Hand-over note after Tuesday's visit.

The customer cuts small gears and moulds plastics. They want a dual-shaft metal-gear servo to sell to builders of small humanoid robots and arms: a position servo with a driven spline at one end of the body and a fixed pivot on the same axis at the other, so that a U-bracket is carried on both sides. Volume is 100,000 a year.

**It must fit what the builders have.**
- The frame pocket is 41 × 20.5 mm, with the axis 10 mm from one end of the body.
- The bracket arms stand 44 mm apart inside. The shaft ends may span 52 mm from tip to tip.
- The arms take a standard 25-tooth, 5.9 mm spline with an M3 screw, and a 5.9 mm pivot.
- Fixing holes suit 2 mm screws. Underneath there are pairs 15 mm apart, at 7.5 mm behind the axis and at 12.5 and 27.5 mm ahead of it. On top there is a pair 14 mm apart at 20 mm, and a single hole at 27 mm.
- The lead leaves at the axis end, where its outlet may stand out 6 mm. It is at least 250 mm long and ends in a three-way socket of 2.54 mm pitch.

**Performance**
- Supply is 4.8 to 7.4 V, with 17 W into the motor at most.
- Peak torque is 1.78 N·m at 7.4 V, and 15 kg·cm at 6 V.
- It turns 60° unloaded in 0.18 s at 6 V.
- It holds 1 kg at 50 mm for long periods.
- Travel is 180°. Users will also turn limbs past that by hand with the power off.
- Play at the spline is 1.5° at most.
- Mass is 70 g at most, as a humanoid carries many of them.
- Use is indoors and dry.

**Money and shop**
Works cost should stay under €7, bought parts included. Their finest gear cutter is module 0.3. Final assembly is by hand, with no fixtures to hold loose parts while a body is turned over.

**Design reasoning**

## What the joint asks of the inside

One kilogram at 50 mm is 0.49 N·m, held for long. The peak is 1.78 N·m, or 36 N at that radius. The pocket leaves a body of 40 × 20 mm. With a 1.7 mm wall each side, the largest whole size of round motor is 16 mm.

The cost aim points to a brushed iron-core motor rather than a coreless one. A 16 × 18 mm motor gives 8.4 mN·m at 2.8 A and 17,500 rpm at 6 V. With 78% assumed for four greased meshes, the ratio must be 1.78 / (0.0084 × 0.78) = 272.

## Fitting 272:1 into a 20 mm width

| Choice | Taken | Alternative | Why it loses |
|---|---|---|---|
| Motor | upright, parallel to the output | lying along the body | needs a crown gear, set by hand |
| Meshes | four | three | the output wheel can be about 17 mm, so the last mesh gives 2.6. The other two need 10.2 each: 9 to 92 teeth at module 0.3, a 27.6 mm wheel |
| Gear axes | two, used in turn | one per gear, in a row | 11 + 9 + 9 + 9 mm of centres plus 10 mm at each end is 58 mm |
| Output support | two ball bearings | plain bushes | at a friction of 0.1, 252 N × 0.1 × 3 mm loses 0.076 N·m, and adds play |
| Body | three stacked parts | two halves split lengthwise | every bearing seat would be cut in two |

The meshes are 9:51, 12:48, 8:37 and 10:26, together 272.6:1. The modules are 0.3, 0.3, 0.4 and 0.6, growing with the load. The first and third gears share a 2 mm pin 11 mm from the output. The second gear turns 9 mm further on, above the motor.

The pin sets the first pinion's tooth count. Nine teeth with the same profile shift would have a 2.25 mm root and leave 0.11 mm of wall round the pin. Twelve leave 0.56 mm.

## A tower over the motor pinion

The second gear sits on the motor's axis, but it cannot run on the motor's shaft. Its mesh with the third wheel pushes sideways with 0.73 N·m / 7.4 mm / cos 20° = 105 N.

The deck therefore rises into a small tower over the motor pinion, with a bush in its roof and a window toward the first wheel. The second wheel is a hat that turns round the tower with about 0.3 mm to spare. Wheels that pass over each other lie at least 0.45 mm apart, against 0.25 mm of end float.

The second pinion has a 2.6 mm root, so a 2 mm pin would leave 0.3 mm of wall. It is cut in one with its own shaft instead.

## Output shaft and play

At 1.78 N·m the last mesh pushes with 1.78 / 7.94 mm / cos 27.1° = 252 N. The bearing centres lie 7.9 mm above and 8.8 mm below the wheel's middle, and take about 133 and 119 N of it.

The weakest section of the shaft in torsion is the 5.3 mm neck round the M3 thread. It sees 16 × 1780 × 5.3 / (π(5.3⁴ − 3⁴)) = 68 MPa, against about 180 MPa at which half-hard C360 yields in shear. Fatigue at the neck's square corners has still to be worked out.

A steel output gear would have harder flanks, but it is the largest turned piece and also carries a broached spline. Free-cutting brass keeps it near the cost aim. I estimate 230 MPa at its roots at the peak, and a flank pressure of about 870 MPa (460 MPa at 0.5 N·m), while half-hard C360 starts to yield at about 550 MPa.

Backlash is 0.05 mm in the last two meshes and 0.06 mm in the first two. At the output it adds up to 0.37 + 0.15 + 0.04 + 0.01 = 0.57°.

## Turning past the ends by hand

A stop pin would have to take the full peak torque, plus the rotor's momentum. I leave it out and let the controller keep ±90°. The output wheel is toothed all round. The potentiometer below it has a 300° track and no end stops, so a hand can turn the output right round. Its flatted shaft enters a slot across the output shaft's lower end.

## Pieces, materials and processes

| Piece | Material | Process | What that asks of the shape |
|---|---|---|---|
| Three case parts | PA6-GF30 | injection moulded | 0.6° draft, cores that pull straight |
| Output gear | brass C360 | turned, milled, hobbed, broached | a neck where the broach runs out |
| Second wheel, motor pinion | brass C360 | turned, hobbed | open ends for the hob |
| Third wheel | 42CrMo4 | turned, hobbed | flat toothed rim |
| Second pinion | 42CrMo4 | turned, hobbed, hardened, ground | plain journals |
| First wheel | 11SMnPb30 | turned, hobbed | 1 mm disc |
| First and third pinion | phosphor bronze | turned, reamed, hobbed | teeth turned down where they enter the wheel |
| Four pin bushes | brass C360 | turned, knurled, reamed | straight bore for the mould's pin |
| Control board | FR4 | etched, parts on one side | notched round the screw bosses |
| Grommet | TPE | injection moulded | side core for the lead |
| Label | PET | die-cut | none |

The third wheel carries 99 N on a 2.5 mm face, about 420 MPa at the roots by estimate. Brass would yield, hence tempered steel. The bronze pinions run straight on the hardened pin and need no liners.

At this volume moulds pay, and the case takes over work from other pieces. The fixed pivot is moulded in one with the bottom cover. With all 36 N at its tip, 4.3 mm from the root, it sees 36 × 4.3 / 19.5 mm³ = 8 MPa, against about 100 MPa for the moist plastic, so it needs no steel pin. Its 0.25 mm root radius lies in a recess 0.3 mm deep in the foot; on the foot's face it would keep a plain arm from seating.

Motor, potentiometer, two ball bearings, pin, screws and lead are bought.

## Board and lead

The board lies under the motor, 0.4 mm clear of it, and is soldered to the motor's tabs. Three short wires reach the potentiometer. The controller limits the motor to 2.8 A and 17 W, and to 0.9 A after two seconds of overload. For the 17 W it multiplies the current by the motor's voltage, which it takes from the supply and the pulse width. At 0.9 A the winding makes 0.9² × 2.14 Ω = 1.7 W. The lead leaves through a grommet trapped in a notch between the bottom cover and the middle case.

## Assembly without fixtures

1. Press the gears, the motor pinion and the bearings. Ream the bronze pinions again.
2. Fit the motor, potentiometer, board and lead to the middle case. Solder, then add the bottom cover.
3. Hold the bottom cover on by hand, as its screws come last, and stand the body upright on a block with a hole for the pivot; it is not turned over again. The deck is sunk 3.5 mm below the seam, as a tray.
4. Lower the first gear beside the tower, slide it 2.7 mm into mesh and drop the pin through.
5. Drop in the second gear, the output gear and the third gear, and grease them.
6. Lower the top cover and drive four 2 × 33 mm screws from above.

For service, the same four screws release the top cover and the gears lift out. The motor must be unsoldered.

## Check against the brief

| Target | Verdict |
|---|---|
| Pocket 41 × 20.5 mm | met: 40 × 20.1 mm over the label |
| Arms 44 mm apart, 52 mm tip to tip | met: 43.9 mm between the pivot's foot and the spline, 51.7 mm overall, 51.9 mm with the output lifted through its float; the pivot's root radius is sunk into the foot, as the lower arm's hole would otherwise need a 0.25 mm bevel |
| Spline, pivot and fixing holes | met: 25 teeth at 5.9 mm with M3, a 5.9 mm pivot, 1.7 mm pilot holes at the places asked; case screws share the corner holes, so bracket screws there may enter 5 mm at most |
| Lead | met: 5.3 mm grommet (6 mm allowed), about 290 mm of lead (250 mm asked) |
| 1.78 N·m at 7.4 V | to be tested cold, missed warm: 8.4 mN·m × 272.6 × 0.78 = 1.78, with no margin, and 8% less under the 17 W cap once the winding is 50 K warmer. That is 1.64 N·m, a miss: it needs a ratio a tenth higher (0.17 s for 60°) or a motor with more torque per watt |
| 15 kg·cm (1.47 N·m) at 6 V | to be tested cold, missed warm: the same sum, less the drop in lead and bridge. With the warmer winding, 6 V / 2.56 Ω = 2.34 A gives 1.49 N·m before that drop, so the change above is needed here too |
| 17 W into the motor | met: the controller holds motor voltage times current to 17 W. The current limit alone would give 2.8² × 2.14 Ω = 16.8 W stalled, but up to 7.4 V × 2.8 A = 20.7 W when turning. At that speed, with 7.4 − 6 = 1.4 V of back-EMF, the cap leaves 2.5 A at 1.4 + 2.5 × 2.14 = 6.75 V, or 16.9 W, and a tenth less torque; stalled it takes nothing from a cold winding, but 8% from one 50 K warmer, at 2.56 Ω |
| 60° in 0.18 s at 6 V | to be tested: 17,500 / 272.6 = 64 rpm, 0.16 s before gear drag |
| 1 kg at 50 mm | to be tested for heat: 0.49 N·m against 0.5 N·m rated at 0.9 A |
| 180°, and past it by hand | met: ±90° driven, and no stop in gears or potentiometer |
| Play 1.5° | to be tested: 0.57° from backlash, about 1.1° with bores and bushes |
| 70 g | to be tested: rated at 59 g, but my sum of the pieces is nearer 63 g and the lead adds about 4 g, which leaves only 3 g |
| 4.8 to 7.4 V, indoors and dry | supply range to be tested; the dry seams suit the use |
| Module 0.3 cutter, hand assembly | met: no module is finer, and the gears go in from above with the body standing |
| €7 | not costed, which must be done before release; served by the brushed motor, brass output gear, moulded pivot and only two ball bearings |

Weak spots:
- The brass flanks yield at peak torque. Still open: the output gear and its pinion need harder metal, unless wear worked out for the customer's number of peaks keeps the play within 1.5°.
- At 4.8 V, 60° takes about 0.20 s and torque falls by a fifth or more.
- If the controller fails, nothing stops the joint at 90°. The customer must be asked whether the robot then cuts the supply or stops the limb; if neither, the board needs its own cut-off.
- The seams are dry laps, fit only for indoor use.

design.py (build123d, millimetres) builds the pieces and their assembly, and ends with product, the parts list, where each made piece names the folder of its shop programs. Its other words: bodies: what moves as one, the first standing still; joins: how the copies of a body hold; joints: a tree, each at 0 in the pose drawn; couples: gears, screws, belts and cables; cables: drawn only; order: each copy with the way it comes from, and how far; show: about six seconds of the product at work; part_of: the larger machine; in_place: wound, tied or threaded where it sits; yearly: how many are made in a year; spec: the ratings, loads, sizes and flows of such a product; drives: what moves each axis; tools: tool points with their payload. Part 1 of 2:

FILE: design.py
from functools import cache
from math import acos, cos, pi, radians, sin, tan
from typing import NamedTuple

from build123d import *


# The servo's frame: x runs from the output axis away from the lead, z along the output axis from the bottom face.

# ---- Case
CASE_L, CASE_W, CASE_H = 40, 20, 40.5
CASE_X = 10  # middle of the case
CORNER_R = 1.5
LOWER_SEAM, UPPER_SEAM = 11, 28
MIDDLE_Z = (LOWER_SEAM + UPPER_SEAM) / 2
DRAFT = 0.6  # degrees; the case is widest at the lower seam
BEVEL_H, BEVEL_ANGLE, BEVEL_BLEND = 1.4, 30, 2
BOSS_D, BOSS_H, BOSS_TAPER, BOSS_BLEND, BOSS_ROOT_R = 13, 1.5, 15, 0.6, 0.4
SEAM_EDGE = 0.15  # the fine groove along each seam
STEP_R, STEP_Z = 2.3, 38.5  # the top cover's stepped corners
SCREW_X, SCREW_Y = (-7.5, 27.5), 7.5
SCREWS = [(x, side * SCREW_Y) for x in SCREW_X for side in (-1, 1)]
SCREW_D, SCREW_L, SCREW_HEAD_D, SCREW_HEAD_H, SCREW_PITCH = 2, 33, 3.2, 1.4, 0.63
SCREW_SEAT_Z, SCREW_HOLE_D = 38.1, 2.2
PILOT_D = 1.7  # for 2 mm thread-forming screws
BOTTOM_PATTERN = 15  # bracket holes, 15 x 15
BOTTOM_MOUNTS = [(SCREW_X[1] - BOTTOM_PATTERN, side * BOTTOM_PATTERN / 2) for side in (-1, 1)]
TOP_MOUNTS = [(20, -7), (20, 7), (27, 0)]  # bracket holes, 14 x 7
MOUNT_DEPTH, MOUNT_BOSS_D = 4.5, 3.6
STUB_D, STUB_END, STUB_HOLE_D = 5.9, -5.7, 2.5
STUB_FOOT_D, STUB_FOOT_H, STUB_ROOT_R = 7.6, 0.2, 0.25
STUB_RECESS_D, STUB_ROOT_Z = 6.6, -1.4  # the root radius is sunk into the foot, so that a plain arm seats on it
DIMPLE_D, DIMPLE_DEPTH = 2.6, 0.5
WALL, TOP_WALL, FLOOR, SKIN = 1.7, 1.2, 1.5, 0.8
POST_R, TOP_POST_R = 2.2, 2
LAP, LAP_H, LIP_H, LAP_PLAY = 0.8, 1, 0.6, 0.05  # the seams' laps
LEAD_IN, INSIDE_R = 0.3, 0.4
DECK_Z = 24.5  # the deck is sunk below the upper seam, as a tray for the first two gears
DECK_UNDER, CEILING = DECK_Z - FLOOR, CASE_H - FLOOR
LABEL_L, LABEL_W, LABEL_R, LABEL_T = 32, 16, 2.6, 0.1


# ---- Gear train: 51/9 x 48/12 x 37/8 x 26/10 = 272.6 : 1, packed with synthetic PTFE grease NLGI 2
class Gear(NamedTuple):
    module: float
    teeth: int
    shift: float
    pressure_angle: float
    backlash: float
    topped: float  # off the diameter, where the tips would be too pointed or meet the mate's root fillets

    @property
    def tip_d(self):
        return self.module * (self.teeth + 2 + 2 * self.shift) - self.topped

    @property
    def root_d(self):
        return self.module * (self.teeth - 2.5 + 2 * self.shift)


def involute(angle):
    return tan(angle) - angle


def mesh(module, pinion_teeth, wheel_teeth, shift, centres, backlash, pressure_angle=20, pinion_share=0, topped=0, wheel_topped=0):
    """The wheel takes the shift that suits the centres. pinion_share: how much of the backlash comes off the pinion."""
    alpha, teeth = radians(pressure_angle), pinion_teeth + wheel_teeth
    working = acos(module * teeth / 2 * cos(alpha) / centres)
    wheel_shift = round(teeth * (involute(working) - involute(alpha)) / (2 * tan(alpha)) - shift, 3)
    return (Gear(module, pinion_teeth, shift, pressure_angle, backlash * pinion_share, topped),
            Gear(module, wheel_teeth, wheel_shift, pressure_angle, backlash * (1 - pinion_share), wheel_topped))


CENTRE_X, CENTRES = 11, 9  # from the output to the centre pin, and on to the motor and the second gear
MOTOR_X = CENTRE_X + CENTRES
FAST_BACKLASH, SLOW_BACKLASH = 0.06, 0.05  # the last two meshes set the output's play
MOTOR_PINION, FIRST_WHEEL = mesh(0.3, 9, 51, 0.4, CENTRES, FAST_BACKLASH)
FIRST_PINION, SECOND_WHEEL = mesh(0.3, 12, 48, 0.5, CENTRES, FAST_BACKLASH)
SECOND_PINION, THIRD_WHEEL = mesh(0.4, 8, 37, 0.5, CENTRES, SLOW_BACKLASH, topped=0.1, wheel_topped=0.04)
THIRD_PINION, OUTPUT_WHEEL = mesh(0.6, 10, 26, 0.45, CENTRE_X, SLOW_BACKLASH, pressure_angle=25, pinion_share=0.6, topped=0.14)
PIN_D, CENTRE_PIN_L = 2, 16  # ISO 8734 dowel
GEAR_BORE = 2.03  # the first and third pinion are of hard-drawn bronze and run on that pin; they are reamed through once more after pressing
STUB_PRESS = 0.06  # their turned-down teeth are pressed into the steel wheels
STUB_BITE = 0.08  # those of the second pinion, which is solid and hard, bite into its brass wheel like a knurl
JOURNAL_D, JOURNAL_L = 1.99, 1.6  # the second pinion is cut on its own shaft, whose ground ends run in two bushes
EDGE, BORE_EDGE, PINION_EDGE = 0.1, 0.15, 0.05  # chamfers of the turned pieces
# The gears stand on their lower bushes. Wheels that pass over each other lie 0.45 or more apart, nearly twice the end float.
FIRST_Z, FIRST_FACE, FIRST_BORE = 25.3, 1, 4
SECOND_Z, SECOND_FACE, SECOND_BORE = 26.9, 1.4, 3.5
SECOND_PINION_Z, THIRD_PINION_Z, TOP_BUSH_Z, END_FLOAT = 30, 28.8, 37.9, 0.25
HAT_D, HAT_H, HAT_ROOM_D, HAT_ROOM_H = 9.4, 5, 7.8, SECOND_PINION_Z - SECOND_Z
THIRD_FACE, THIRD_BORE, DISH_D, DISH_DEPTH = 2.5, 6, 10.5, 0.3
GEARS_TOP = TOP_BUSH_Z - END_FLOAT
THIRD_Z = GEARS_TOP - THIRD_FACE
FIRST_PINION_L, SECOND_PINION_L, THIRD_PINION_L = THIRD_PINION_Z - FIRST_Z, GEARS_TOP - SECOND_PINION_Z, GEARS_TOP - THIRD_PINION_Z
SECOND_STUB_L = HAT_H - HAT_ROOM_H
MOTOR_PINION_Z, MOTOR_PINION_L, MOTOR_PINION_BORE = 24.8, 2.2, 1
BUSH_D, BUSH_L, BUSH_BORE, BUSH_MOUTH, BUSH_BOSS_D, BUSH_PROUD = 4, 1.8, 2.02, 0.2, 6, 0.3  # knurled and moulded in
CASE_BUSHES = [Pos(CENTRE_X, 0, FIRST_Z - BUSH_L), Pos(MOTOR_X, 0, SECOND_PINION_Z - BUSH_L)]
COVER_BUSHES = [Pos(x, 0, TOP_BUSH_Z + BUSH_L) * Rot(180, 0, 0) for x in (CENTRE_X, MOTOR_X)]
TOWER_R, TOWER_TOP, TOWER_ROOM_TOP, TOWER_WINDOW = 3.6, SECOND_PINION_Z - BUSH_PROUD, 27.4, 0.7

# ---- Output gear and its bearings, which stand about equally far above and below its wheel
UPPER_BEARING, LOWER_BEARING = (6, 10, 3), (5, 9, 3)  # MR106 and MR95: bore, outside, width
UPPER_BEARING_Z, LOWER_BEARING_Z = TOP_BUSH_Z + BUSH_PROUD, DECK_Z - LOWER_BEARING[2]
RING_T, BEARING_CHAMFER, RING_LAND = 0.45, 0.15, 0.7  # a seat's floor bears on the outer ring only
SEAT_PRESS, SHAFT_PLAY, OUTPUT_FLOAT = 0.04, 0.01, 0.2  # the bearings are pressed into the case, and the shaft slides into them
OUTPUT_Z, OUTPUT_TOP = LOWER_BEARING_Z - 1, 46  # its lower end
OUTPUT_WHEEL_Z, OUTPUT_FACE = 28.9, 5.8
SHOULDER_D, COLLAR_D, COLLAR_TOP = 5.7, 6.5, UPPER_BEARING_Z - OUTPUT_FLOAT  # against the inner rings
SPLINE_TEETH, SPLINE_D, SPLINE_ROOT_D, SPLINE_ROOT_W, SPLINE_ANGLE = 25, 5.9, 5.4, 0.1, 90  # the standard 25T servo spline, with V grooves
SPLINE_L, SPLINE_CHAMFER = 3.8, 0.3
NECK_D, NECK_L = 5.3, 1.1  # the broach runs out here
HORN_THREAD, HORN_PITCH, HORN_THREAD_L, HORN_HOLE_L = 3, 0.5, 6, 7.5  # M3 for the horn's screw
SLOT_W, SLOT_DEPTH = 1.5, 2.2  # across the lower end; it drives the potentiometer
SEAT_RING_D, SHAFT_HOLE_D = 12.2, 6.4
HOUSING_D, HOUSING_Z = 11.4, 19  # under the deck, for the lower bearing

# ---- Motor, potentiometer and board
MOTOR_D, MOTOR_L, MOTOR_Z, MOTOR_SHAFT_D = 16, 18, DECK_UNDER, 1.5
MOTOR_BOSS_D, MOTOR_BOSS_H, MOTOR_REAR_BOSS_D, MOTOR_PLAY, PARTITION = 5, 1.5, 4, 0.05, 1.2
MOTOR_SCREW_YS, MOTOR_THREAD, MOTOR_PITCH, MOTOR_THREAD_L, MOTOR_SCREW_HOLE_D = (-5.5, 5.5), 1.6, 0.35, 2.2, 1.8
MOTOR_SCREW_L, MOTOR_SCREW_HEAD = 3, (3.2, 1.3)  # ISO 7045 M1.6 x 3
PEG_X, PEG_D, PEG_H = 6, 1.2, 0.9  # from the motor's axis: a peg of the deck enters a hole in its face, so it fits one way only
KNURL_D, KNURL_RIDGES, KNURL_W = 1.08, 6, 0.06  # narrow ridges on the shaft's stepped end bite into the pinion
MOTOR_TAB_Y, MOTOR_TAB, MOTOR_GAP = 5.3, (1.4, 0.3, 2.2), 0.4  # the gap to the board takes up the motor's length
POT_D, POT_H, POT_BASE_Z, POT_PLATE_T, POT_SHAFT_D, POT_PILOT_D, POT_PILOT_H = 9.4, 3.9, 15, 0.8, 3, 4, 1
POT_SCREWS, POT_EAR_D, POT_TAB_T = [(0, -6.5), (0, 6.5)], 3.2, SLOT_W + 0.02  # the tab is tight in its slot
SMALL_SCREW_D, SMALL_SCREW_L, SMALL_SCREW_HEAD_D, SMALL_SCREW_PITCH, SMALL_PILOT_D = 1.7, 5, 3, 0.5, 1.4  # for potentiometer and board
POT_LUGS, POT_LUG_L = [(x, -3.2) for x in (-2, 0, 2)], 2
BOARD_X, BOARD_W, BOARD_T, BOARD_CORNER = SCREW_X, 15.4, 1, 4.2
BOARD_TOP = MOTOR_Z - MOTOR_L - MOTOR_GAP
NOTCH_R, NOTCH_CORNER = MOUNT_BOSS_D / 2 + 0.4, 1.1  # in the board, round the bottom cover's bosses
BOARD_SCREW, BOARD_POST_D, POST_CORE_D, POST_CORE_L = (7.2, -5.4), 3.4, 2, 6  # the board is screwed to a post of the middle case
BOARD_MOTOR_HOLE_D, BOARD_SCREW_HOLE_D, TAB_HOLE_D, LEAD_HOLE_D, POT_HOLE_D = 4.3, 2, 1.7, 0.9, 0.7
LEAD_PADS = [(-3.1, y) for y in (-2.1, 0, 2.1)]  # signal, supply, ground
POT_PADS = [(x, -6.4) for x in (-1.8, 0, 1.8)]  # 5 V, wiper, ground

# ---- Lead
CORE_D, LEAD_Z = 1.4, 8.5
POT_WIRE_D, POT_WIRE_BIGHT = 0.8, 1.5
END_WALL_X = CASE_X - CASE_L / 2
WAIST, WAIST_SQUEEZE = (6, 3), 0.3  # the notch squeezes the grommet onto the lead
FLANGE, FLANGE_L = (7.2, 4.4), 1.1
GROMMET_COLLAR, GROMMET_COLLAR_L = (7, 4.8), 1.2
GROMMET_ROOT, GROMMET_TIP, GROMMET_L = (6.6, 4.4), (5.6, 3.2), 5.3
PLUG_PITCH, PLUG_L, PLUG_T = 2.54, 14, 2.6  # three sockets for 0.64 square pins at 2.54
PLUG_REAR_W, PLUG_FRONT_W, PLUG_REAR_L = 8, 7.6, 5
PLUG_WINDOW, PLUG_LATCH_END, PLUG_ROOM, CONTACT_Y = (5.4, 10.4), 8.2, 1.8, (2, 13.2)
PLUG_PLACE = Pos(-37.5, -0.3, 13) * Rot(12, -28, 176)
# The folded lead from grommet to plug, in the product's frame: its middle core, and the ribbon's roll from flat in degrees.
LEAD = [
    (-17.8, 8.1, 10.0, 88), (-21.6, 7.6, 10.5, 78), (-26.1, 9.6, 11.0, 62), (-30.4, 13.5, 11.5, 47), (-33.7, 18.7, 12.4, 32), (-36.1, 24.7, 11.4, 18),
    (-36.7, 30.5, 11.1, 13), (-36.9, 35.8, 11.5, 13), (-36.7, 42.4, 12.9, 13), (-36.1, 48.9, 14.5, 13), (-35.4, 54.0, 14.1, 13), (-34.1, 57.3, 12.0, 13),
    (-32.0, 58.8, 7.5, 13), (-30.1, 57.0, 3.8, 13), (-29.3, 53.6, 1.7, 13), (-29.9, 49.2, 1.5, 13), (-31.4, 43.9, 2.9, 13), (-32.5, 38.1, 5.3, 13),
    (-33.1, 32.0, 6.6, 13), (-33.8, 26.7, 6.1, 13), (-34.0, 19.7, 4.6, 13), (-34.5, 11.8, 2.4, 13), (-33.7, 2.1, 2.4, 13), (-32.9, -4.8, 1.0, 13),
    (-32.4, -9.1, 2.0, 13), (-32.5, -11.2, 5.9, 13), (-33.1, -9.8, 9.5, 13), (-34.9, -2.6, 10.8, 13), (-36.8, 5.0, 8.6, 13), (-35.5, 12.9, 8.4, 13),
    (-34.6, 19.6, 8.1, 13), (-34.4, 26.5, 8.1, 13), (-34.3, 32.0, 8.1, 13), (-33.5, 38.6, 7.0, 13), (-31.7, 44.5, 4.8, 13), (-29.9, 49.9, 3.3, 13),
    (-29.2, 54.2, 3.9, 13), (-29.9, 56.8, 6.3, 13), (-31.8, 57.0, 10.0, 13), (-33.6, 53.8, 12.7, 13), (-34.6, 47.8, 12.6, 13), (-35.1, 41.1, 11.0, 13),
    (-35.6, 35.8, 9.9, 13), (-35.5, 31.3, 9.6, 13), (-35.1, 25.1, 9.8, 13), (-35.9, 18.0, 9.6, 16), (-36.2, 9.5, 11.7, 22),
]
LEAD_SPREAD = {-2: 1.7, -1: 2}  # the cores part toward the plug
TIE_W, TIE_T, TIE_WIRE_D = 2, 0.45, 0.8
TIE_PLACE = Pos(-35, 31, 9)
TIE = [(4.5, 0.6, -3.2), (4.3, 1.4, -1.2), (2.6, 1.8, 0.9), (0.8, 1.9, 3.1), (-1, 1.5, 3.6), (-3.4, 0.5, 3), (-4.4, -0.5, 1.5), (-3, -1.4, -1), (-1.2, -2.3, -3.7),
       (0.5, -2.7, -4.3), (3, -2.8, -3.7), (4.1, -2.4, -2.1), (2.7, -1.4, 0.7), (1.1, -0.4, 3.1), (0, 0, 4.3)]

UP = (Align.CENTER, Align.CENTER, Align.MIN)
DOWN = (Align.CENTER, Align.CENTER, Align.MAX)


def level(z):
    return Plane.XY.offset(z)


def drafted(radius, depth):
    """A hole's radius at its mouth."""
    return radius + depth * tan(radians(DRAFT))


def outline(z, inset=0):
    """The case's outline at height z, or a line that far inside it."""
    lean = abs(z - LOWER_SEAM) * tan(radians(DRAFT))
    with BuildSketch(level(z)) as sketch:
        with Locations((CASE_X, 0)):
            RectangleRounded(CASE_L - 2 * (lean + inset), CASE_W - 2 * (lean + inset), max(CORNER_R - lean - inset, 0.3))
    return sketch.sketch


def corners(z, radius):
    """The case's four corners, each rounded to that radius about its screw."""
    side = 12
    outward = side - 2 * radius
    with BuildSketch(level(z)) as sketch:
        with Locations((CASE_X, 0)), GridLocations(SCREW_X[1] - SCREW_X[0] + outward, 2 * SCREW_Y + outward, 2, 2):
            RectangleRounded(side, side, radius)
    return sketch.sketch


def wall_bosses(z, places):
    """Screw bosses, each run into the nearest wall."""
    with BuildSketch(level(z)) as sketch:
        for x, y in places:
            outward = Vector(0, y).normalized() if y else Vector(1, 0)
            SlotCenterPoint(Vector(x, y) + outward, Vector(x, y), MOUNT_BOSS_D)
    return sketch.sketch


def circles(builder, z, d):
    """The round edges of about that diameter at height z."""
    return [edge for edge in builder.edges().filter_by(GeomType.CIRCLE).filter_by_position(Axis.Z, z - 0.01, z + 0.01) if abs(2 * edge.radius - d) < 0.1]


def cover_body(seam, face):
    """A cover's solid outside, from its seam to its bevelled end face, with the boss on the output axis."""
    way = 1 if face > seam else -1
    crease = face - way * BEVEL_H
    with BuildPart() as body:
        extrude(outline(seam), crease - seam, taper=DRAFT)
        extrude(body.faces().sort_by(Axis.Z)[-(way > 0)], BEVEL_H, taper=BEVEL_ANGLE)
        fillet(body.edges().filter_by_position(Axis.Z, crease - 0.01, crease + 0.01).filter_by(Plane.XY), BEVEL_BLEND)
        with Locations(Pos(0, 0, face) * Rot(90 - 90 * way, 0, 0)):
            Cone(BOSS_D / 2, BOSS_D / 2 - BOSS_H * tan(radians(BOSS_TAPER)), BOSS_H, align=UP)
        fillet(body.edges().group_by(Axis.Z)[-(way > 0)], BOSS_BLEND)
        fillet(circles(body, face, BOSS_D), BOSS_ROOT_R)
    return body.part


@cache
def bush_blank():
    with BuildPart() as blank:
        Cylinder(BUSH_D / 2, BUSH_L, align=UP)
        chamfer(blank.edges().filter_by(GeomType.CIRCLE), EDGE)
    return blank.part


@cache
def top_cover_room():
    """The gear chamber, with the bearing seat and the screw holes: all."""
    seat_r, seat_h = (UPPER_BEARING[1] - SEAT_PRESS) / 2, UPPER_BEARING[2]
    seat_top = UPPER_BEARING_Z + seat_h
    with BuildPart() as room:
        extrude(outline(UPPER_SEAM, TOP_WALL), CEILING - UPPER_SEAM, taper=DRAFT)
        extrude(corners(CEILING, TOP_POST_R + 0.12), UPPER_SEAM - CEILING, taper=DRAFT, mode=Mode.SUBTRACT)
        fillet(room.edges() - room.edges().group_by(Axis.Z)[0], INSIDE_R)
        extrude(corners(CEILING, STEP_R + 0.9), STEP_Z - TOP_WALL - CEILING, taper=DRAFT, mode=Mode.SUBTRACT)
        extrude(wall_bosses(CEILING, TOP_MOUNTS), FLOOR - MOUNT_DEPTH - SKIN, taper=DRAFT, mode=Mode.SUBTRACT)
        with BuildSketch(level(CEILING)):  # seat and bush bosses, tied to each other and the walls by ribs
            Circle(SEAT_RING_D / 2)
            with Locations((CENTRE_X, 0), (MOTOR_X, 0)):
                Circle(BUSH_BOSS_D / 2)
            with Locations((CENTRE_X, 0)):
                Rectangle(SKIN, CASE_W)
                Rectangle(2 * CENTRES, SKIN)
        extrude(amount=UPPER_BEARING_Z - CEILING, mode=Mode.SUBTRACT)
        with Locations((0, 0, UPPER_BEARING_Z)):
            Cylinder(seat_r, seat_h, align=UP)
            Cone(seat_r + LEAD_IN, seat_r, LEAD_IN, align=UP)
        with Locations((0, 0, seat_top)):
            Cylinder(seat_r - RING_LAND, 0.1, align=UP)
            Cylinder(SHAFT_HOLE_D / 2, CASE_H + BOSS_H - seat_top, align=UP)
        with Locations([(x, y, UPPER_SEAM) for x, y in SCREWS]):
            Cone(drafted(SCREW_HOLE_D / 2, SCREW_SEAT_Z - UPPER_SEAM), SCREW_HOLE_D / 2, SCREW_SEAT_Z - UPPER_SEAM, align=UP)
    return room.part


@cache
def make_top_cover():
    with BuildPart() as cover:
        add(cover_body(UPPER_SEAM, CASE_H))
        extrude(corners(CASE_H, STEP_R), STEP_Z - CASE_H, taper=DRAFT, mode=Mode.SUBTRACT)
        add(top_cover_room(), mode=Mode.SUBTRACT)
        with Locations(COVER_BUSHES):
            add(bush_blank(), mode=Mode.SUBTRACT)
        with Locations([(x, y, SCREW_SEAT_Z) for x, y in SCREWS]):
            Cylinder(SCREW_HEAD_D / 2 + 0.05, STEP_Z - SCREW_SEAT_Z, align=UP, mode=Mode.SUBTRACT)
        with Locations([(x, y, CASE_H) for x, y in TOP_MOUNTS]):
            Cylinder(PILOT_D / 2, MOUNT_DEPTH, align=DOWN, mode=Mode.SUBTRACT)
    return cover.part


@cache
def board_post():
    with BuildPart() as post:
        Cone(BOARD_POST_D / 2, drafted(BOARD_POST_D / 2, DECK_UNDER - BOARD_TOP), DECK_UNDER - BOARD_TOP, align=UP)
    return post.part


@cache
def gear_tray():
    """The room above the deck, between the walls and the screws' posts."""
    with BuildPart() as room:
        extrude(outline(UPPER_SEAM, FLOOR), DECK_Z - UPPER_SEAM, taper=DRAFT)
        extrude(corners(DECK_Z, POST_R), UPPER_SEAM - DECK_Z, taper=DRAFT, mode=Mode.SUBTRACT)
        fillet(room.edges() - room.edges().group_by(Axis.Z)[-1], INSIDE_R)
    return room.part


@cache
def middle_case_room():
    """The potentiometer's room and the motor's well under the deck, and the motor pinion's room in the tower: all."""
    mouth = LOWER_SEAM - LAP_H
    depth = DECK_UNDER - mouth
    well_r = MOTOR_D / 2 + MOTOR_PLAY
    mouth_r = drafted(well_r, depth)
    pilot_r = MOTOR_BOSS_D / 2 + MOTOR_PLAY
    with BuildPart() as room:
        extrude(outline(mouth, WALL), depth, taper=DRAFT)
        extrude(corners(DECK_UNDER, POST_R + 0.1), -depth, taper=DRAFT, mode=Mode.SUBTRACT)
        with BuildSketch(level(DECK_UNDER)):
            with Locations((MOTOR_X - 6.5, 0)):
                Rectangle(CASE_L, CASE_L, align=(Align.MIN, Align.CENTER))
        extrude(amount=-depth, taper=DRAFT, mode=Mode.SUBTRACT)
        with Locations((MOTOR_X, 0, mouth)):
            Cone(mouth_r + PARTITION, mouth_r + PARTITION + mouth_r - well_r, depth, align=UP, mode=Mode.SUBTRACT)
            fillet(room.edges() - room.edges().group_by(Axis.Z)[0], INSIDE_R)
            Cone(mouth_r, well_r, depth, align=UP)
        with Locations((0, 0, HOUSING_Z)):  # the lower bearing's housing, whose floor centres the potentiometer
            Cone(HOUSING_D / 2, drafted(HOUSING_D / 2, DECK_UNDER - HOUSING_Z), DECK_UNDER - HOUSING_Z, align=UP, mode=Mode.SUBTRACT)
            Cylinder(POT_PILOT_D / 2 + 0.05, TOP_WALL, align=UP)
            Cone(POT_PILOT_D / 2 + LEAD_IN, POT_PILOT_D / 2, LEAD_IN, align=UP)
        extrude(wall_bosses(DECK_UNDER, POT_SCREWS), POT_BASE_Z - DECK_UNDER, taper=DRAFT, mode=Mode.SUBTRACT)
        with Locations([(x, y, POT_BASE_Z) for x, y in POT_SCREWS]):
            Cone(SMALL_PILOT_D / 2 + 0.03, SMALL_PILOT_D / 2 - 0.05, DECK_UNDER - POT_BASE_Z, align=UP)
        with BuildSketch(level(DECK_UNDER)):  # rib from the board's post to the wall
            with Locations(BOARD_SCREW):
                Rectangle(TOP_WALL, CASE_W, align=(Align.CENTER, Align.MAX))
        extrude(amount=-depth, taper=DRAFT, mode=Mode.SUBTRACT)
        with Locations((*BOARD_SCREW, BOARD_TOP)):
            add(board_post(), mode=Mode.SUBTRACT)
        with Locations((MOTOR_X + PEG_X, 0, MOTOR_Z)):
            Cylinder(PEG_D / 2, PEG_H - LEAD_IN, align=DOWN, mode=Mode.SUBTRACT)
            with Locations((0, 0, -PEG_H)):
                Cone(PEG_D / 2 - 0.2, PEG_D / 2, LEAD_IN, align=UP, mode=Mode.SUBTRACT)
        with Locations((MOTOR_X, 0, MOTOR_Z)):
            Cone(pilot_r + LEAD_IN, pilot_r, LEAD_IN, align=UP)
            Cone(pilot_r + 0.02, pilot_r - 0.03, TOWER_ROOM_TOP - MOTOR_Z, align=UP)
        with BuildSketch(level(MOTOR_Z)):  # the tower's window toward the first wheel
            with Locations((MOTOR_X, 0)):
                Circle(TOWER_R + LEAD_IN)
            with Locations((MOTOR_X - TOWER_WINDOW, 0)):
                Rectangle(CASE_W, CASE_W, align=(Align.MAX, Align.CENTER), mode=Mode.INTERSECT)
        extrude(amount=TOWER_ROOM_TOP - MOTOR_Z, taper=3)
        with Locations([(x, y, mouth) for x, y in SCREWS]):
            Cone(drafted(SCREW_HOLE_D / 2, MIDDLE_Z - mouth), SCREW_HOLE_D / 2, MIDDLE_Z - mouth, align=UP)
    return room.part


@cache
def make_middle_case():
    mouth, tray = LOWER_SEAM - LAP_H, UPPER_SEAM - DECK_Z
    lip_t = SKIN + 0.1
    lip_y = drafted(outline(UPPER_SEAM, TOP_WALL + LAP_PLAY).bounding_box().max.Y, tray)
    seat_r = (LOWER_BEARING[1] - SEAT_PRESS) / 2
    with BuildPart() as case:
        extrude(outline(LOWER_SEAM), UPPER_SEAM - LOWER_SEAM, taper=DRAFT)
        chamfer(case.edges().filter_by(Plane.XY), SEAM_EDGE)
        extrude(outline(LOWER_SEAM, LAP + LAP_PLAY), -LAP_H)  # spigot in the bottom cover
        with Locations((END_WALL_X + SEAM_EDGE, 0, mouth)):  # tongue that shuts the grommet's notch
            Box(WALL - SEAM_EDGE, WAIST[0] - 2 * LAP_PLAY, LAP_H, align=(Align.MIN, Align.CENTER, Align.MIN))
        add(gear_tray(), mode=Mode.SUBTRACT)
        with BuildSketch(level(DECK_Z)):  # ribs of the tray, which end as lips in the top cover
            with Locations((CASE_X, 0)):
                with GridLocations(CASE_L - CASE_W + 2 * lip_y - lip_t, 0, 2, 1):
                    Rectangle(lip_t, 9)
                with GridLocations(23, 2 * lip_y - lip_t, 2, 2):
                    Rectangle(5.5, lip_t)
        extrude(amount=tray + LIP_H, taper=DRAFT)
        chamfer(case.edges().filter_by_position(Axis.Z, UPPER_SEAM + LIP_H - 0.01, CASE_H), BORE_EDGE)
        with Locations((CENTRE_X, 0, DECK_Z)):  # boss of the centre pin's bush
            Cylinder(BUSH_BOSS_D / 2, FIRST_Z - BUSH_PROUD - DECK_Z, align=UP)
        with Locations((MOTOR_X, 0, DECK_Z)):  # tower over the motor pinion, which carries the second gear
            Cone(drafted(TOWER_R, TOWER_TOP - DECK_Z), TOWER_R, TOWER_TOP - DECK_Z, align=UP)
        with Locations((*BOARD_SCREW, BOARD_TOP)):  # the board's post
            add(board_post())
            Cylinder(SMALL_PILOT_D / 2, SMALL_SCREW_L, align=UP, mode=Mode.SUBTRACT)
        with Locations((*BOARD_SCREW, DECK_Z)):
            Cone(POST_CORE_D / 2 - 0.15, POST_CORE_D / 2, POST_CORE_L, align=DOWN, mode=Mode.SUBTRACT)
        add(middle_case_room(), mode=Mode.SUBTRACT)
        with Locations((0, 0, DECK_Z)):  # the lower bearing's seat
            Cylinder(seat_r, LOWER_BEARING[2], align=DOWN, mode=Mode.SUBTRACT)
            Cone(seat_r, seat_r + LEAD_IN, LEAD_IN, align=DOWN, mode=Mode.SUBTRACT)
            Cylinder(seat_r - RING_LAND, DECK_Z - HOUSING_Z - TOP_WALL, align=DOWN, mode=Mode.SUBTRACT)
        with Locations([(MOTOR_X, y, DECK_Z) for y in MOTOR_SCREW_YS]):
            Cylinder(MOTOR_SCREW_HOLE_D / 2, FLOOR, align=DOWN, mode=Mode.SUBTRACT)
        with Locations(CASE_BUSHES):
            add(bush_blank(), mode=Mode.SUBTRACT)
        with Locations([(x, y, MIDDLE_Z) for x, y in SCREWS]):
            Cone(SCREW_HOLE_D / 2, drafted(SCREW_HOLE_D / 2, UPPER_SEAM - MIDDLE_Z), UPPER_SEAM - MIDDLE_Z, align=UP, mode=Mode.SUBTRACT)
    return case.part


@cache
def bottom_cover_room():
    """The board's room, the rebate for the middle case and the grommet's notch: all."""
    rebate = LOWER_SEAM - LAP_H
    with BuildPart() as room:
        extrude(outline(rebate, WALL), FLOOR - rebate, taper=DRAFT)
        extrude(corners(FLOOR, POST_R + 0.1), rebate - FLOOR, taper=DRAFT, mode=Mode.SUBTRACT)
        fillet(room.edges() - room.edges().group_by(Axis.Z)[-1], INSIDE_R)
        extrude(wall_bosses(FLOOR, BOTTOM_MOUNTS), MOUNT_DEPTH + SKIN - FLOOR, taper=DRAFT, mode=Mode.SUBTRACT)
        with Locations((0, 0, FLOOR)):  # the boss is cored out round the stub's hole
            Cone(BOSS_D / 2 - 2.2, BOSS_D / 2 - 1.6, BOSS_H - 0.3, align=DOWN)
            Cylinder(STUB_HOLE_D / 2 + SKIN, BOSS_H, align=DOWN, mode=Mode.SUBTRACT)
        extrude(outline(LOWER_SEAM, LAP), -LAP_H)
        with Locations((END_WALL_X, 0, LOWER_SEAM)):
            Box(2 * WALL + 1, WAIST[0], LOWER_SEAM - LEAD_Z + WAIST[1] / 2, align=DOWN)
    return room.part


@cache
def make_bottom_cover():
    with BuildPart() as cover:
        add(cover_body(LOWER_SEAM, 0))
        with Locations((0, 0, -BOSS_H)):  # the idler's stub
            Cylinder(STUB_FOOT_D / 2, STUB_FOOT_H, align=DOWN)
        with Locations((0, 0, STUB_ROOT_Z)):
            Cylinder(STUB_RECESS_D / 2, 1, align=DOWN, mode=Mode.SUBTRACT)
            Cone(STUB_D / 2 - 0.04, STUB_D / 2, STUB_ROOT_Z - STUB_END, align=DOWN)
        fillet(cover.edges().group_by(Axis.Z)[0], 0.4)
        fillet(circles(cover, STUB_ROOT_Z, STUB_D), STUB_ROOT_R)
        add(bottom_cover_room(), mode=Mode.SUBTRACT)
        with Locations((0, 0, STUB_END)):
            Cylinder(STUB_HOLE_D / 2, FLOOR - SKIN - STUB_END, align=UP, mode=Mode.SUBTRACT)
            Cone(STUB_HOLE_D / 2 + 0.2, STUB_HOLE_D / 2, 0.2, align=UP, mode=Mode.SUBTRACT)
        with Locations((CASE_X, 0, 0)):
            Cone(DIMPLE_D / 2, DIMPLE_D / 2 - DIMPLE_DEPTH, DIMPLE_DEPTH, align=UP, mode=Mode.SUBTRACT)
        with Locations(SCREWS):  # case screws from above, bracket screws from below
            Cylinder(PILOT_D / 2, LOWER_SEAM - LAP_H, align=UP, mode=Mode.SUBTRACT)
        with Locations(BOTTOM_MOUNTS):
            Cylinder(PILOT_D / 2, MOUNT_DEPTH, align=UP, mode=Mode.SUBTRACT)
        with Locations(SCREWS + BOTTOM_MOUNTS):
            Cone(PILOT_D / 2 + 0.15, PILOT_D / 2, LEAD_IN, align=UP, mode=Mode.SUBTRACT)
    return cover.part


def toothed(gear):
    """A spur gear's involute outline, with a tooth on +x."""
    alpha = radians(gear.pressure_angle)
    pitch_r, root_r, tip_r = gear.module * gear.teeth / 2, gear.root_d / 2, gear.tip_d / 2
    base_r = pitch_r * cos(alpha)
    thickness = gear.module * (pi / 2 + 2 * gear.shift * tan(alpha)) - gear.backlash
    half_tooth = lambda r: thickness / (2 * pitch_r) + involute(alpha) - involute(acos(min(base_r / r, 1)))
    polar = lambda r, angle: (r * cos(angle), r * sin(angle))
    foot_r, step = max(base_r, root_r), 2 * pi / gear.teeth
    radii = [foot_r + (tip_r - foot_r) * share for share in (0, 0.15, 0.4, 0.7, 1)]
    with BuildSketch() as sketch:
        with BuildLine():
            for tooth in (n * step for n in range(gear.teeth)):
                for side in (-1, 1):
                    Spline([polar(r, tooth + side * half_tooth(r)) for r in radii])
                    if foot_r > root_r:
                        Line([polar(r, tooth + side * half_tooth(foot_r)) for r in (root_r, foot_r)])
                ThreePointArc([polar(tip_r, tooth + side * half_tooth(tip_r)) for side in (-1, 0, 1)])
                ThreePointArc([polar(root_r, tooth + turn) for turn in (half_tooth(foot_r), step / 2, step - half_tooth(foot_r))])
        make_face()
    return sketch.sketch


def section(points):
    """Half the section of a turned piece, from (diameter, z) corners."""
    with BuildSketch(Plane.XZ) as sketch:
        with BuildLine():
            Polyline([(d / 2, z) for d, z in points], close=True)
        make_face()
    return sketch.sketch


def chamfered_bore(d, start, end, edge=BORE_EDGE):
    return section([(0, start), (d + 2 * edge, start), (d, start + edge), (d, end - edge), (d + 2 * edge, end), (0, end)])


def stub_turning(d, start, end):
    """What is turned off a pinion's teeth where it enters its wheel."""
    return section([(d - 2 * EDGE, start), (d, start + EDGE), (d, end), (2 * d, end), (2 * d, start)])


def pinion(gear, length, bore, stub_d=None, stub_l=0):
    """A pinion whose teeth are turned down at its lower end, where it is pressed into its wheel."""
    with BuildPart() as part:
        extrude(toothed(gear), length)
        if stub_d:
            revolve(stub_turning(stub_d, 0, stub_l), mode=Mode.SUBTRACT)
        revolve(chamfered_bore(bore, 0, length, PINION_EDGE), mode=Mode.SUBTRACT)
    return part.part


@cache
def make_motor_pinion():
    return pinion(MOTOR_PINION, MOTOR_PINION_L, MOTOR_PINION_BORE)


@cache
def make_first_pinion():
    return pinion(FIRST_PINION, FIRST_PINION_L, GEAR_BORE, FIRST_BORE + STUB_PRESS, FIRST_FACE)


@cache
def make_second_pinion():
    """Cut on its shaft, from the end of the lower journal."""
    stub_d, stub_end, length = SECOND_BORE + STUB_BITE, JOURNAL_L + SECOND_STUB_L, SECOND_PINION_L + 2 * JOURNAL_L
    with BuildPart() as part:
        extrude(level(JOURNAL_L) * toothed(SECOND_PINION), SECOND_PINION_L)
        revolve(stub_turning(stub_d, JOURNAL_L, stub_end), mode=Mode.SUBTRACT)
        revolve(section([(0, 0), (JOURNAL_D - 2 * LEAD_IN, 0), (JOURNAL_D, LEAD_IN), (JOURNAL_D, length - LEAD_IN), (JOURNAL_D - 2 * LEAD_IN, length), (0, length)]))
    return part.part


@cache
def make_third_pinion():
    return pinion(THIRD_PINION, THIRD_PINION_L, GEAR_BORE, THIRD_BORE + STUB_PRESS, THIRD_FACE)


@cache
def make_first_wheel():
    with BuildPart() as wheel:
        extrude(toothed(FIRST_WHEEL), FIRST_FACE)
        with Locations((0, 0, FIRST_FACE)):
            CounterSinkHole(FIRST_BORE / 2, FIRST_BORE / 2 + EDGE, counter_sink_angle=90)
    return wheel.part


@cache
def make_second_wheel():
    """A hat, which turns over the deck's tower."""
    with BuildPart() as wheel:
        extrude(toothed(SECOND_WHEEL), SECOND_FACE)
        Cylinder(HAT_D / 2, HAT_H, align=UP)
        chamfer(wheel.edges().group_by(Axis.Z)[-1], LEAD_IN)
        Cylinder(HAT_ROOM_D / 2, HAT_ROOM_H, align=UP, mode=Mode.SUBTRACT)
        revolve(chamfered_bore(SECOND_BORE, HAT_ROOM_H, HAT_H), mode=Mode.SUBTRACT)
    return wheel.part


@cache
def make_third_wheel():
    with BuildPart() as wheel:
        extrude(toothed(THIRD_WHEEL), THIRD_FACE)
        with Locations((0, 0, THIRD_FACE)):
            Cylinder(DISH_D / 2, DISH_DEPTH, align=DOWN, mode=Mode.SUBTRACT)
        revolve(chamfered_bore(THIRD_BORE, 0, THIRD_FACE - DISH_DEPTH), mode=Mode.SUBTRACT)
    return wheel.part


def spline_groove(reach):
    """The corners of the spline's V groove on +x, from its root out to that radius."""
    root_r = SPLINE_ROOT_D / 2
    half = SPLINE_ROOT_W / 2 + (reach - root_r) * tan(radians(SPLINE_ANGLE / 2))
    return [(reach, -half), (root_r, -SPLINE_ROOT_W / 2), (root_r, SPLINE_ROOT_W / 2), (reach, half)]


@cache
def make_output_gear():
    """From its lower end."""
    length, shoulder_z, wheel_z, collar_z = (z - OUTPUT_Z for z in (OUTPUT_TOP, DECK_Z, OUTPUT_WHEEL_Z, COLLAR_TOP))
    lower_d, upper_d, core_d = LOWER_BEARING[0] - SHAFT_PLAY, UPPER_BEARING[0] - SHAFT_PLAY, HORN_THREAD - HORN_PITCH
    spline_z, thread_z, hole_z = length - SPLINE_L, length - HORN_THREAD_L, length - HORN_HOLE_L
    neck_z = spline_z - NECK_L
    with BuildPart() as gear:
        revolve(section([(0, 0), (lower_d - 2 * LEAD_IN, 0), (lower_d, LEAD_IN), (lower_d, shoulder_z), (SHOULDER_D, shoulder_z), (SHOULDER_D, wheel_z), (COLLAR_D, wheel_z),
                         (COLLAR_D, collar_z), (upper_d, collar_z), (upper_d, neck_z - 0.3), (SPLINE_D, neck_z - 0.15), (SPLINE_D, neck_z), (NECK_D, neck_z), (NECK_D, spline_z),
                         (SPLINE_D, spline_z), (SPLINE_D, length - SPLINE_CHAMFER), (SPLINE_D - 2 * SPLINE_CHAMFER, length), (0, length)]))
        with BuildSketch(level(spline_z)):
            with PolarLocations(0, SPLINE_TEETH):
                Polygon(spline_groove(SPLINE_D / 2)[::-1], align=None)
        extrude(amount=SPLINE_L, mode=Mode.SUBTRACT)
        extrude(level(wheel_z) * toothed(OUTPUT_WHEEL), OUTPUT_FACE)
        with BuildSketch(Plane.YZ):
            Rectangle(SLOT_W, SLOT_DEPTH, align=(Align.CENTER, Align.MIN))
            Trapezoid(SLOT_W + 2 * LEAD_IN, LEAD_IN, 45, align=(Align.CENTER, Align.MIN))
        extrude(amount=lower_d, both=True, mode=Mode.SUBTRACT)
        revolve(section([(0, hole_z - 0.3 * core_d), (core_d, hole_z), (core_d, thread_z), (HORN_THREAD, thread_z), (HORN_THREAD, length), (0, length)]), mode=Mode.SUBTRACT)
    return gear.part


@cache
def make_pin_bush():
    """Only its mouth is chamfered, so that it slides on and off the mould's straight pin."""
    with BuildPart() as bush:
        add(bush_blank())
        revolve(section([(0, 0), (BUSH_BORE, 0), (BUSH_BORE, BUSH_L - BUSH_MOUTH), (BUSH_BORE + 2 * BUSH_MOUTH, BUSH_L), (0, BUSH_L)]), mode=Mode.SUBTRACT)
    return bush.part


def lead_section(x, size, radius=0.8):
    with BuildSketch(Plane.YZ.offset(x)) as sketch:
        RectangleRounded(*size, radius)
    return sketch.sketch


@cache
def make_grommet():
    """About the lead, from the outer face of the end wall."""
    with BuildPart() as grommet:
        loft([lead_section(-GROMMET_COLLAR_L, GROMMET_ROOT), lead_section(-GROMMET_L, GROMMET_TIP)])
        fillet(grommet.edges().group_by(Axis.X)[0], 0.3)
        extrude(lead_section(0, GROMMET_COLLAR), -GROMMET_COLLAR_L)
        extrude(lead_section(0, (WAIST[0], WAIST[1] + WAIST_SQUEEZE), 0.3), WALL + LAP_PLAY)
        extrude(lead_section(WALL + LAP_PLAY, FLANGE), FLANGE_L)
        with BuildSketch(Plane.YZ):
            SlotOverall(3 * CORE_D, CORE_D)
        extrude(amount=GROMMET_L, both=True, mode=Mode.SUBTRACT)
    return grommet.part


@cache
def make_label():
    with BuildPart() as label:
        with BuildSketch():
            RectangleRounded(LABEL_L, LABEL_W, LABEL_R)
        extrude(amount=LABEL_T)
    return label.part


NOTCH_X, NOTCH_Y = BOTTOM_MOUNTS[1][0], BOTTOM_MOUNTS[1][1] - NOTCH_R
HALF_NOTCH = [(NOTCH_R, BOARD_W / 2), (NOTCH_R, NOTCH_Y + NOTCH_CORNER), (NOTCH_R - NOTCH_CORNER, NOTCH_Y)]
BOARD_EDGE = [(BOARD_X[0], BOARD_W / 2 - BOARD_CORNER), (BOARD_X[0] + BOARD_CORNER, BOARD_W / 2), *((NOTCH_X - x, y) for x, y in HALF_NOTCH),
              *((NOTCH_X + x, y) for x, y in HALF_NOTCH[::-1]), (BOARD_X[1] - BOARD_CORNER, BOARD_W / 2), (BOARD_X[1], BOARD_W / 2 - BOARD_CORNER)]
BOARD_OUTLINE = [(x, -y) for x, y in BOARD_EDGE] + BOARD_EDGE[::-1]
MOTOR_TABS = [(MOTOR_X, side * MOTOR_TAB_Y) for side in (-1, 1)]


@cache
def make_control_board():
    """Drawn parts side up; it is fitted parts side down, so its y runs against the servo's."""
    with BuildPart() as board:
        with BuildSketch():
            Polygon(BOARD_OUTLINE, align=None)
        extrude(amount=BOARD_T)
        for places, d in (([(MOTOR_X, 0)], BOARD_MOTOR_HOLE_D), ([BOARD_SCREW], BOARD_SCREW_HOLE_D), (MOTOR_TABS, TAB_HOLE_D), (LEAD_PADS, LEAD_HOLE_D), (POT_PADS, POT_HOLE_D)):
            with Locations([(x, -y) for x, y in places]):
                Hole(d / 2)
    return board.part


# ---- Bought parts
def make_motor():
    """From its front face."""
    with BuildPart() as motor:
        Cylinder(MOTOR_D / 2, MOTOR_L, align=DOWN)
        fillet(motor.edges().filter_by(GeomType.CIRCLE), 0.6)
        Cylinder(MOTOR_BOSS_D / 2, MOTOR_BOSS_H, align=UP)
        with Locations((0, 0, -MOTOR_L)):
            Cylinder(MOTOR_REAR_BOSS_D / 2, MOTOR_TAB[2], align=DOWN)
            with GridLocations(0, 2 * MOTOR_TAB_Y, 1, 2):
                Box(*MOTOR_TAB, align=DOWN)
        with Locations([(0, y) for y in MOTOR_SCREW_YS]):
            Cylinder(MOTOR_THREAD / 2, MOTOR_THREAD_L, align=DOWN, mode=Mode.SUBTRACT)
        with Locations((PEG_X, 0)):
            Cylinder(PEG_D / 2 + MOTOR_PLAY, PEG_H + LEAD_IN, align=DOWN, mode=Mode.SUBTRACT)
        with Locations((0, 0, MOTOR_BOSS_H)):
            Cylinder(MOTOR_SHAFT_D / 2 + 0.02, MOTOR_BOSS_H + MOTOR_L, align=DOWN, mode=Mode.SUBTRACT)
    return motor.part


def make_motor_shaft():
    step_z = MOTOR_PINION_Z - MOTOR_Z
    with BuildPart() as shaft:
        with Locations((0, 0, step_z)):
            Cylinder(MOTOR_SHAFT_D / 2, step_z + MOTOR_L - 0.05, align=DOWN)
            Cylinder(MOTOR_PINION_BORE / 2, MOTOR_PINION_L, align=UP)
        chamfer(shaft.edges().group_by(Axis.Z)[-1], 0.15)
        with BuildSketch(level(step_z)):
            with PolarLocations(0, KNURL_RIDGES):
                Rectangle(KNURL_D, KNURL_W, align=(Align.MIN, Align.CENTER))
            Circle(KNURL_D / 2, mode=Mode.INTERSECT)
        extrude(amount=MOTOR_PINION_L - LEAD_IN)
    return shaft.part


def make_potentiometer():
    """From the seat of its ears."""
    with BuildPart() as pot:
        with BuildSketch():
            Circle(POT_D / 2)
            SlotCenterPoint((0, 0), POT_SCREWS[1], POT_EAR_D)
            with Locations(POT_SCREWS):
                Circle(SMALL_SCREW_D / 2 + 0.1, mode=Mode.SUBTRACT)
        extrude(amount=-POT_PLATE_T)
        Cylinder(POT_D / 2, POT_H, align=UP)
        fillet(pot.edges().group_by(Axis.Z)[-1], 0.5)
        Cylinder(POT_PILOT_D / 2, POT_H + POT_PILOT_H, align=UP)
        Cylinder(POT_SHAFT_D / 2 + 0.02, POT_H + POT_PILOT_H, align=UP, mode=Mode.SUBTRACT)
        with Locations([(x, y, -POT_PLATE_T) for x, y in POT_LUGS]):
            Box(1, 0.3, POT_LUG_L, align=DOWN)
    return pot.part


def make_potentiometer_shaft():
    tab_z, end = OUTPUT_Z - 0.4 - POT_BASE_Z, OUTPUT_Z + SLOT_DEPTH - 0.3 - POT_BASE_Z
    with BuildPart() as shaft:
        with Locations((0, 0, 0.05)):
            Cylinder(POT_SHAFT_D / 2, end - 0.05, align=UP)
        with Locations([(0, side * (POT_TAB_T + POT_SHAFT_D) / 2, tab_z) for side in (-1, 1)]):
            Box(2 * POT_SHAFT_D, POT_SHAFT_D, end, align=UP, mode=Mode.SUBTRACT)
        chamfer(shaft.edges().group_by(Axis.Z)[-1].filter_by(GeomType.LINE), LEAD_IN)
    return shaft.part


def bearing_ring(size, inner):
    """One ring of a ball bearing; the outer one carries the shields."""
    bore, outside, width = size
    land = bore + 2 * RING_T
    with BuildPart() as ring:
        if inner:
            revolve(section([(bore + 2 * BEARING_CHAMFER, 0), (land, 0), (land, width), (bore + 2 * BEARING_CHAMFER, width), (bore, width - BEARING_CHAMFER), (bore, BEARING_CHAMFER)]))
        else:
            rim, shield = outside - 2 * RING_T, 0.15
            revolve(section([(land + 0.06, shield), (rim, shield), (rim, 0), (outside - 2 * BEARING_CHAMFER, 0), (outside, BEARING_CHAMFER), (outside, width - BEARING_CHAMFER),
                             (outside - 2 * BEARING_CHAMFER, width), (rim, width), (rim, width - shield), (land + 0.06, width - shield)]))
    return ring.part


def make_upper_inner_ring():
    return bearing_ring(UPPER_BEARING, True)


def make_upper_outer_ring():
    return bearing_ring(UPPER_BEARING, False)


def make_lower_inner_ring():
    return bearing_ring(LOWER_BEARING, True)


def make_lower_outer_ring():
    return bearing_ring(LOWER_BEARING, False)


def make_centre_pin():
    with BuildPart() as pin:
        Cylinder(PIN_D / 2, CENTRE_PIN_L, align=UP)
        chamfer(pin.edges().filter_by(GeomType.CIRCLE), 0.2)
    return pin.part

def pan_screw(d, length, head_d, head_h):
    with BuildPart() as screw:
        Cylinder(head_d / 2, head_h, align=UP)
        fillet(screw.edges().group_by(Axis.Z)[-1], head_h / 2)
        Cylinder(d / 2, length, align=DOWN)
        chamfer(screw.edges().group_by(Axis.Z)[0], d / 5)
        with BuildSketch(level(head_h)):  # cross recess PH0
            Rectangle(1.9, 0.45)
            Rectangle(0.45, 1.9)
        extrude(amount=-0.7 * head_h, taper=5, mode=Mode.SUBTRACT)
    return screw.part


def make_case_screw():
    return pan_screw(SCREW_D, SCREW_L, SCREW_HEAD_D, SCREW_HEAD_H)


def make_potentiometer_screw():
    return pan_screw(SMALL_SCREW_D, SMALL_SCREW_L, SMALL_SCREW_HEAD_D, 1)


def make_board_screw():
    return pan_screw(SMALL_SCREW_D, SMALL_SCREW_L, SMALL_SCREW_HEAD_D, 1)


def make_motor_screw():
    return pan_screw(MOTOR_THREAD, MOTOR_SCREW_L, *MOTOR_SCREW_HEAD)


def make_plug_housing():
    """From its rear face, along y, with the latch windows up."""
    ahead = (Align.CENTER, Align.MIN, Align.CENTER)
    with BuildPart() as plug:
        Box(PLUG_FRONT_W, PLUG_L, PLUG_T, align=ahead)
        chamfer(plug.edges().filter_by(Axis.Y).group_by(Axis.Z)[-1], 0.4)
        Box(PLUG_REAR_W, PLUG_REAR_L, PLUG_T, align=ahead)
        with GridLocations(PLUG_PITCH, 0, 3, 1):
            Box(PLUG_ROOM, CONTACT_Y[1], PLUG_ROOM, align=ahead, mode=Mode.SUBTRACT)
            Box(0.9, PLUG_L, 0.9, align=ahead, mode=Mode.SUBTRACT)
            with Locations((0, PLUG_WINDOW[0], PLUG_T / 2)):
                Box(PLUG_ROOM, PLUG_WINDOW[1] - PLUG_WINDOW[0], PLUG_T / 2, align=ahead, mode=Mode.SUBTRACT)
            with Locations((0, PLUG_WINDOW[0], (PLUG_T + PLUG_ROOM) / 4)):
                Box(1.2, PLUG_LATCH_END - PLUG_WINDOW[0], (PLUG_T - PLUG_ROOM) / 2, align=ahead)
            with Locations((0, PLUG_LATCH_END - 0.6, PLUG_ROOM / 2)):
                Box(1.2, 0.6, 0.7, align=ahead)
    return plug.part


def make_plug_contact():
    """A crimp barrel, a flat neck and a square socket whose rear edge stands behind the latch."""
    ahead, floor = (Align.CENTER, Align.MIN, Align.MIN), -PLUG_ROOM / 2
    side, sheet = PLUG_ROOM - 0.1, 0.2
    with BuildPart() as contact:
        with Locations((0, CONTACT_Y[0], floor)):
            Box(side, CONTACT_Y[1] - CONTACT_Y[0], sheet, align=ahead)
            Box(side, 3.5, side, align=ahead)
        with Locations((0, PLUG_LATCH_END, floor)):
            Box(side, CONTACT_Y[1] - PLUG_LATCH_END, side, align=ahead)
        with Locations((0, PLUG_LATCH_END, floor + sheet)):
            Box(side - 2 * sheet, PLUG_L, side - 2 * sheet, align=ahead, mode=Mode.SUBTRACT)
        with Locations((0, PLUG_LATCH_END + 1.2, floor + side - sheet)):
            Box(side - 4 * sheet, 1.5, sheet, align=ahead, mode=Mode.SUBTRACT)
        with Locations(Pos(0, CONTACT_Y[0], -0.05) * Rot(-90, 0, 0)):
            Cylinder(CORE_D / 2, 1.5, align=UP, mode=Mode.SUBTRACT)
    return contact.part


def make_twist_tie():
    """A flat strip with a wire in it, wound about one and a third times round the folded lead."""
    path = Spline(TIE)
    along = path % 0
    with BuildPart() as tie:
        with BuildSketch(Plane(path @ 0, x_dir=Vector(0, 1, 0) - along * along.Y, z_dir=along)):
            SlotOverall(TIE_W, TIE_T)
            Circle(TIE_WIRE_D / 2)
        sweep(path=path, binormal=Spline([(x, y + TIE_W, z) for x, y, z in TIE]))
    return tie.part


# ---- Places
SERVO = Pos(0, 0, CASE_W / 2) * Rot(-90, 0, 0)
AXIS = [0, 1, 0]


def at(x, y, z, turn=0):
    return SERVO * Pos(x, y, z) * Rot(0, 0, turn)


def point(x, y, z):
    return list(at(x, y, z).position)


def way(x, y, z):
    return [x, z, -y]


def gap_first(gear):
    """The turn that sets a gap toward the gear on the -x side."""
    return 0 if gear.teeth % 2 else 180 / gear.teeth


def lead_core(side):
    """One core of the lead, from its hole in the board through the grommet and the folds to its contact; side -1 is the signal."""
    pad_x, pad_y = LEAD_PADS[side + 1]
    inside = [["case", point(pad_x, pad_y, BOARD_TOP), way(-0.3, -0.1 * side, 0.95)], ["case", point(END_WALL_X + WALL + FLANGE_L, side * CORE_D, LEAD_Z), [-1, 0, 0]]]
    middle = [Vector(point(END_WALL_X - GROMMET_L, 0, LEAD_Z)), *(Vector(row[:3]) for row in LEAD), PLUG_PLACE.position]
    points = [Vector(point(END_WALL_X - GROMMET_L, side * CORE_D, LEAD_Z))]
    for n, row in enumerate(LEAD):
        along, across = (middle[n + 2] - middle[n]).normalized(), Vector(-cos(radians(row[3])), 0, -sin(radians(row[3])))
        pitch = LEAD_SPREAD.get(n - len(LEAD), CORE_D)
        points.append(middle[n + 1] + (across - along * across.dot(along)).normalized() * side * pitch)
    mouth, crimp = ((PLUG_PLACE * Pos(side * PLUG_PITCH, y, -0.05)).position for y in (0, CONTACT_Y[0] + 1.5))
    into = (crimp - mouth).normalized()
    path = Spline([*points, mouth], tangents=[(-1, 0, 0), into], tangent_scalars=(1, 1))
    outside = [["case", list(path @ (n / 110)), list(path % (n / 110))] for n in range(111)]
    return inside + outside + [["case", list(crimp), list(into)]]


def pot_wire(lug, pad):
    """With a bight of slack. Its end passes through its pad as the board goes on."""
    down, lug_z = way(0, 0, -1), POT_BASE_Z - POT_PLATE_T - POT_LUG_L
    bight = point((lug[0] + pad[0]) / 2 + POT_WIRE_BIGHT, (lug[1] + pad[1]) / 2, (lug_z + BOARD_TOP) / 2)
    return [["case", place, down] for place in (point(*lug, lug_z), bight, point(*pad, BOARD_TOP))]


if __name__ == "__main__":
    bush, case_screw, pot_screw, motor_screw, contact = make_pin_bush(), make_case_screw(), make_potentiometer_screw(), make_motor_screw(), make_plug_contact()
    assembly = Compound(children=[
        SERVO * make_middle_case(),  # Middle case-1
        SERVO * make_top_cover(),  # Top cover-1
        SERVO * make_bottom_cover(),  # Bottom cover-1
        at(0, 0, OUTPUT_Z) * make_output_gear(),  # Output gear-1
        at(CENTRE_X, 0, THIRD_Z) * make_third_wheel(),  # Third wheel-1
        at(CENTRE_X, 0, GEARS_TOP, gap_first(THIRD_PINION)) * Rot(180, 0, 0) * make_third_pinion(),  # Third pinion-1
        at(MOTOR_X, 0, SECOND_Z, gap_first(SECOND_WHEEL)) * make_second_wheel(),  # Second wheel-1
        at(MOTOR_X, 0, SECOND_PINION_Z - JOURNAL_L, gap_first(SECOND_PINION)) * make_second_pinion(),  # Second pinion-1
        at(CENTRE_X, 0, FIRST_Z) * make_first_wheel(),  # First wheel-1
        at(CENTRE_X, 0, FIRST_Z) * make_first_pinion(),  # First pinion-1
        at(MOTOR_X, 0, MOTOR_PINION_Z, gap_first(MOTOR_PINION)) * make_motor_pinion(),  # Motor pinion-1
        *[SERVO * place * bush for place in CASE_BUSHES + COVER_BUSHES],  # Pin bush
        at(CENTRE_X, 0, FIRST_Z - BUSH_L) * make_centre_pin(),  # Centre pin-1
        at(0, 0, UPPER_BEARING_Z) * make_upper_inner_ring(),  # Upper inner ring-1
        at(0, 0, UPPER_BEARING_Z) * make_upper_outer_ring(),  # Upper outer ring-1
        at(0, 0, LOWER_BEARING_Z) * make_lower_inner_ring(),  # Lower inner ring-1
        at(0, 0, LOWER_BEARING_Z) * make_lower_outer_ring(),  # Lower outer ring-1
        at(MOTOR_X, 0, MOTOR_Z) * make_motor(),  # Motor-1
        at(MOTOR_X, 0, MOTOR_Z) * make_motor_shaft(),  # Motor shaft-1
        *[at(MOTOR_X, y, DECK_Z) * motor_screw for y in MOTOR_SCREW_YS],  # Motor screw
        at(0, 0, POT_BASE_Z) * make_potentiometer(),  # Potentiometer-1
        at(0, 0, POT_BASE_Z) * make_potentiometer_shaft(),  # Potentiometer shaft-1
        *[at(x, y, POT_BASE_Z - POT_PLATE_T) * Rot(180, 0, 0) * pot_screw for x, y in POT_SCREWS],  # Potentiometer screw
        at(0, 0, BOARD_TOP) * Rot(180, 0, 0) * make_control_board(),  # Control board-1
        at(*BOARD_SCREW, BOARD_TOP - BOARD_T) * Rot(180, 0, 0) * make_board_screw(),  # Board screw-1
        *[at(x, y, SCREW_SEAT_Z) * case_screw for x, y in SCREWS],  # Case screw
        at(END_WALL_X, 0, LEAD_Z) * make_grommet(),  # Grommet-1
        at(CASE_X, outline(MIDDLE_Z).bounding_box().min.Y, MIDDLE_Z) * Rot(90 - DRAFT, 0, 0) * make_label(),  # Label-1
        PLUG_PLACE * make_plug_housing(),  # Plug housing-1
        *[PLUG_PLACE * Pos(side * PLUG_PITCH, 0, 0) * contact for side in (-1, 0, 1)],  # Plug contact
        TIE_PLACE * make_twist_tie(),  # Twist tie-1
    ])

CASE_PLASTIC = {"material": "PA6-GF30", "finish": "black plastic"}
BRASS = {"material": "brass C360", "finish": "brass"}
BRONZE = {"material": "phosphor bronze", "finish": "bronze"}
GEAR_STEEL = {"material": "alloy steel 42CrMo4", "finish": "steel"}
MOTOR_NAME = "brushed DC motor 16 x 18, carbon brushes, 6 V, 17500 rpm, stall 8.4 mN m at 2.8 A, two M1.6 holes in its face, stepped and knurled shaft"
POT_NAME = "servo potentiometer 5k linear, 300 deg, no end stops, flatted 3 mm acetal shaft"
SMALL_SCREW_NAME = "thread-forming pan head screw 1.7 x 5, cross recess PH0"
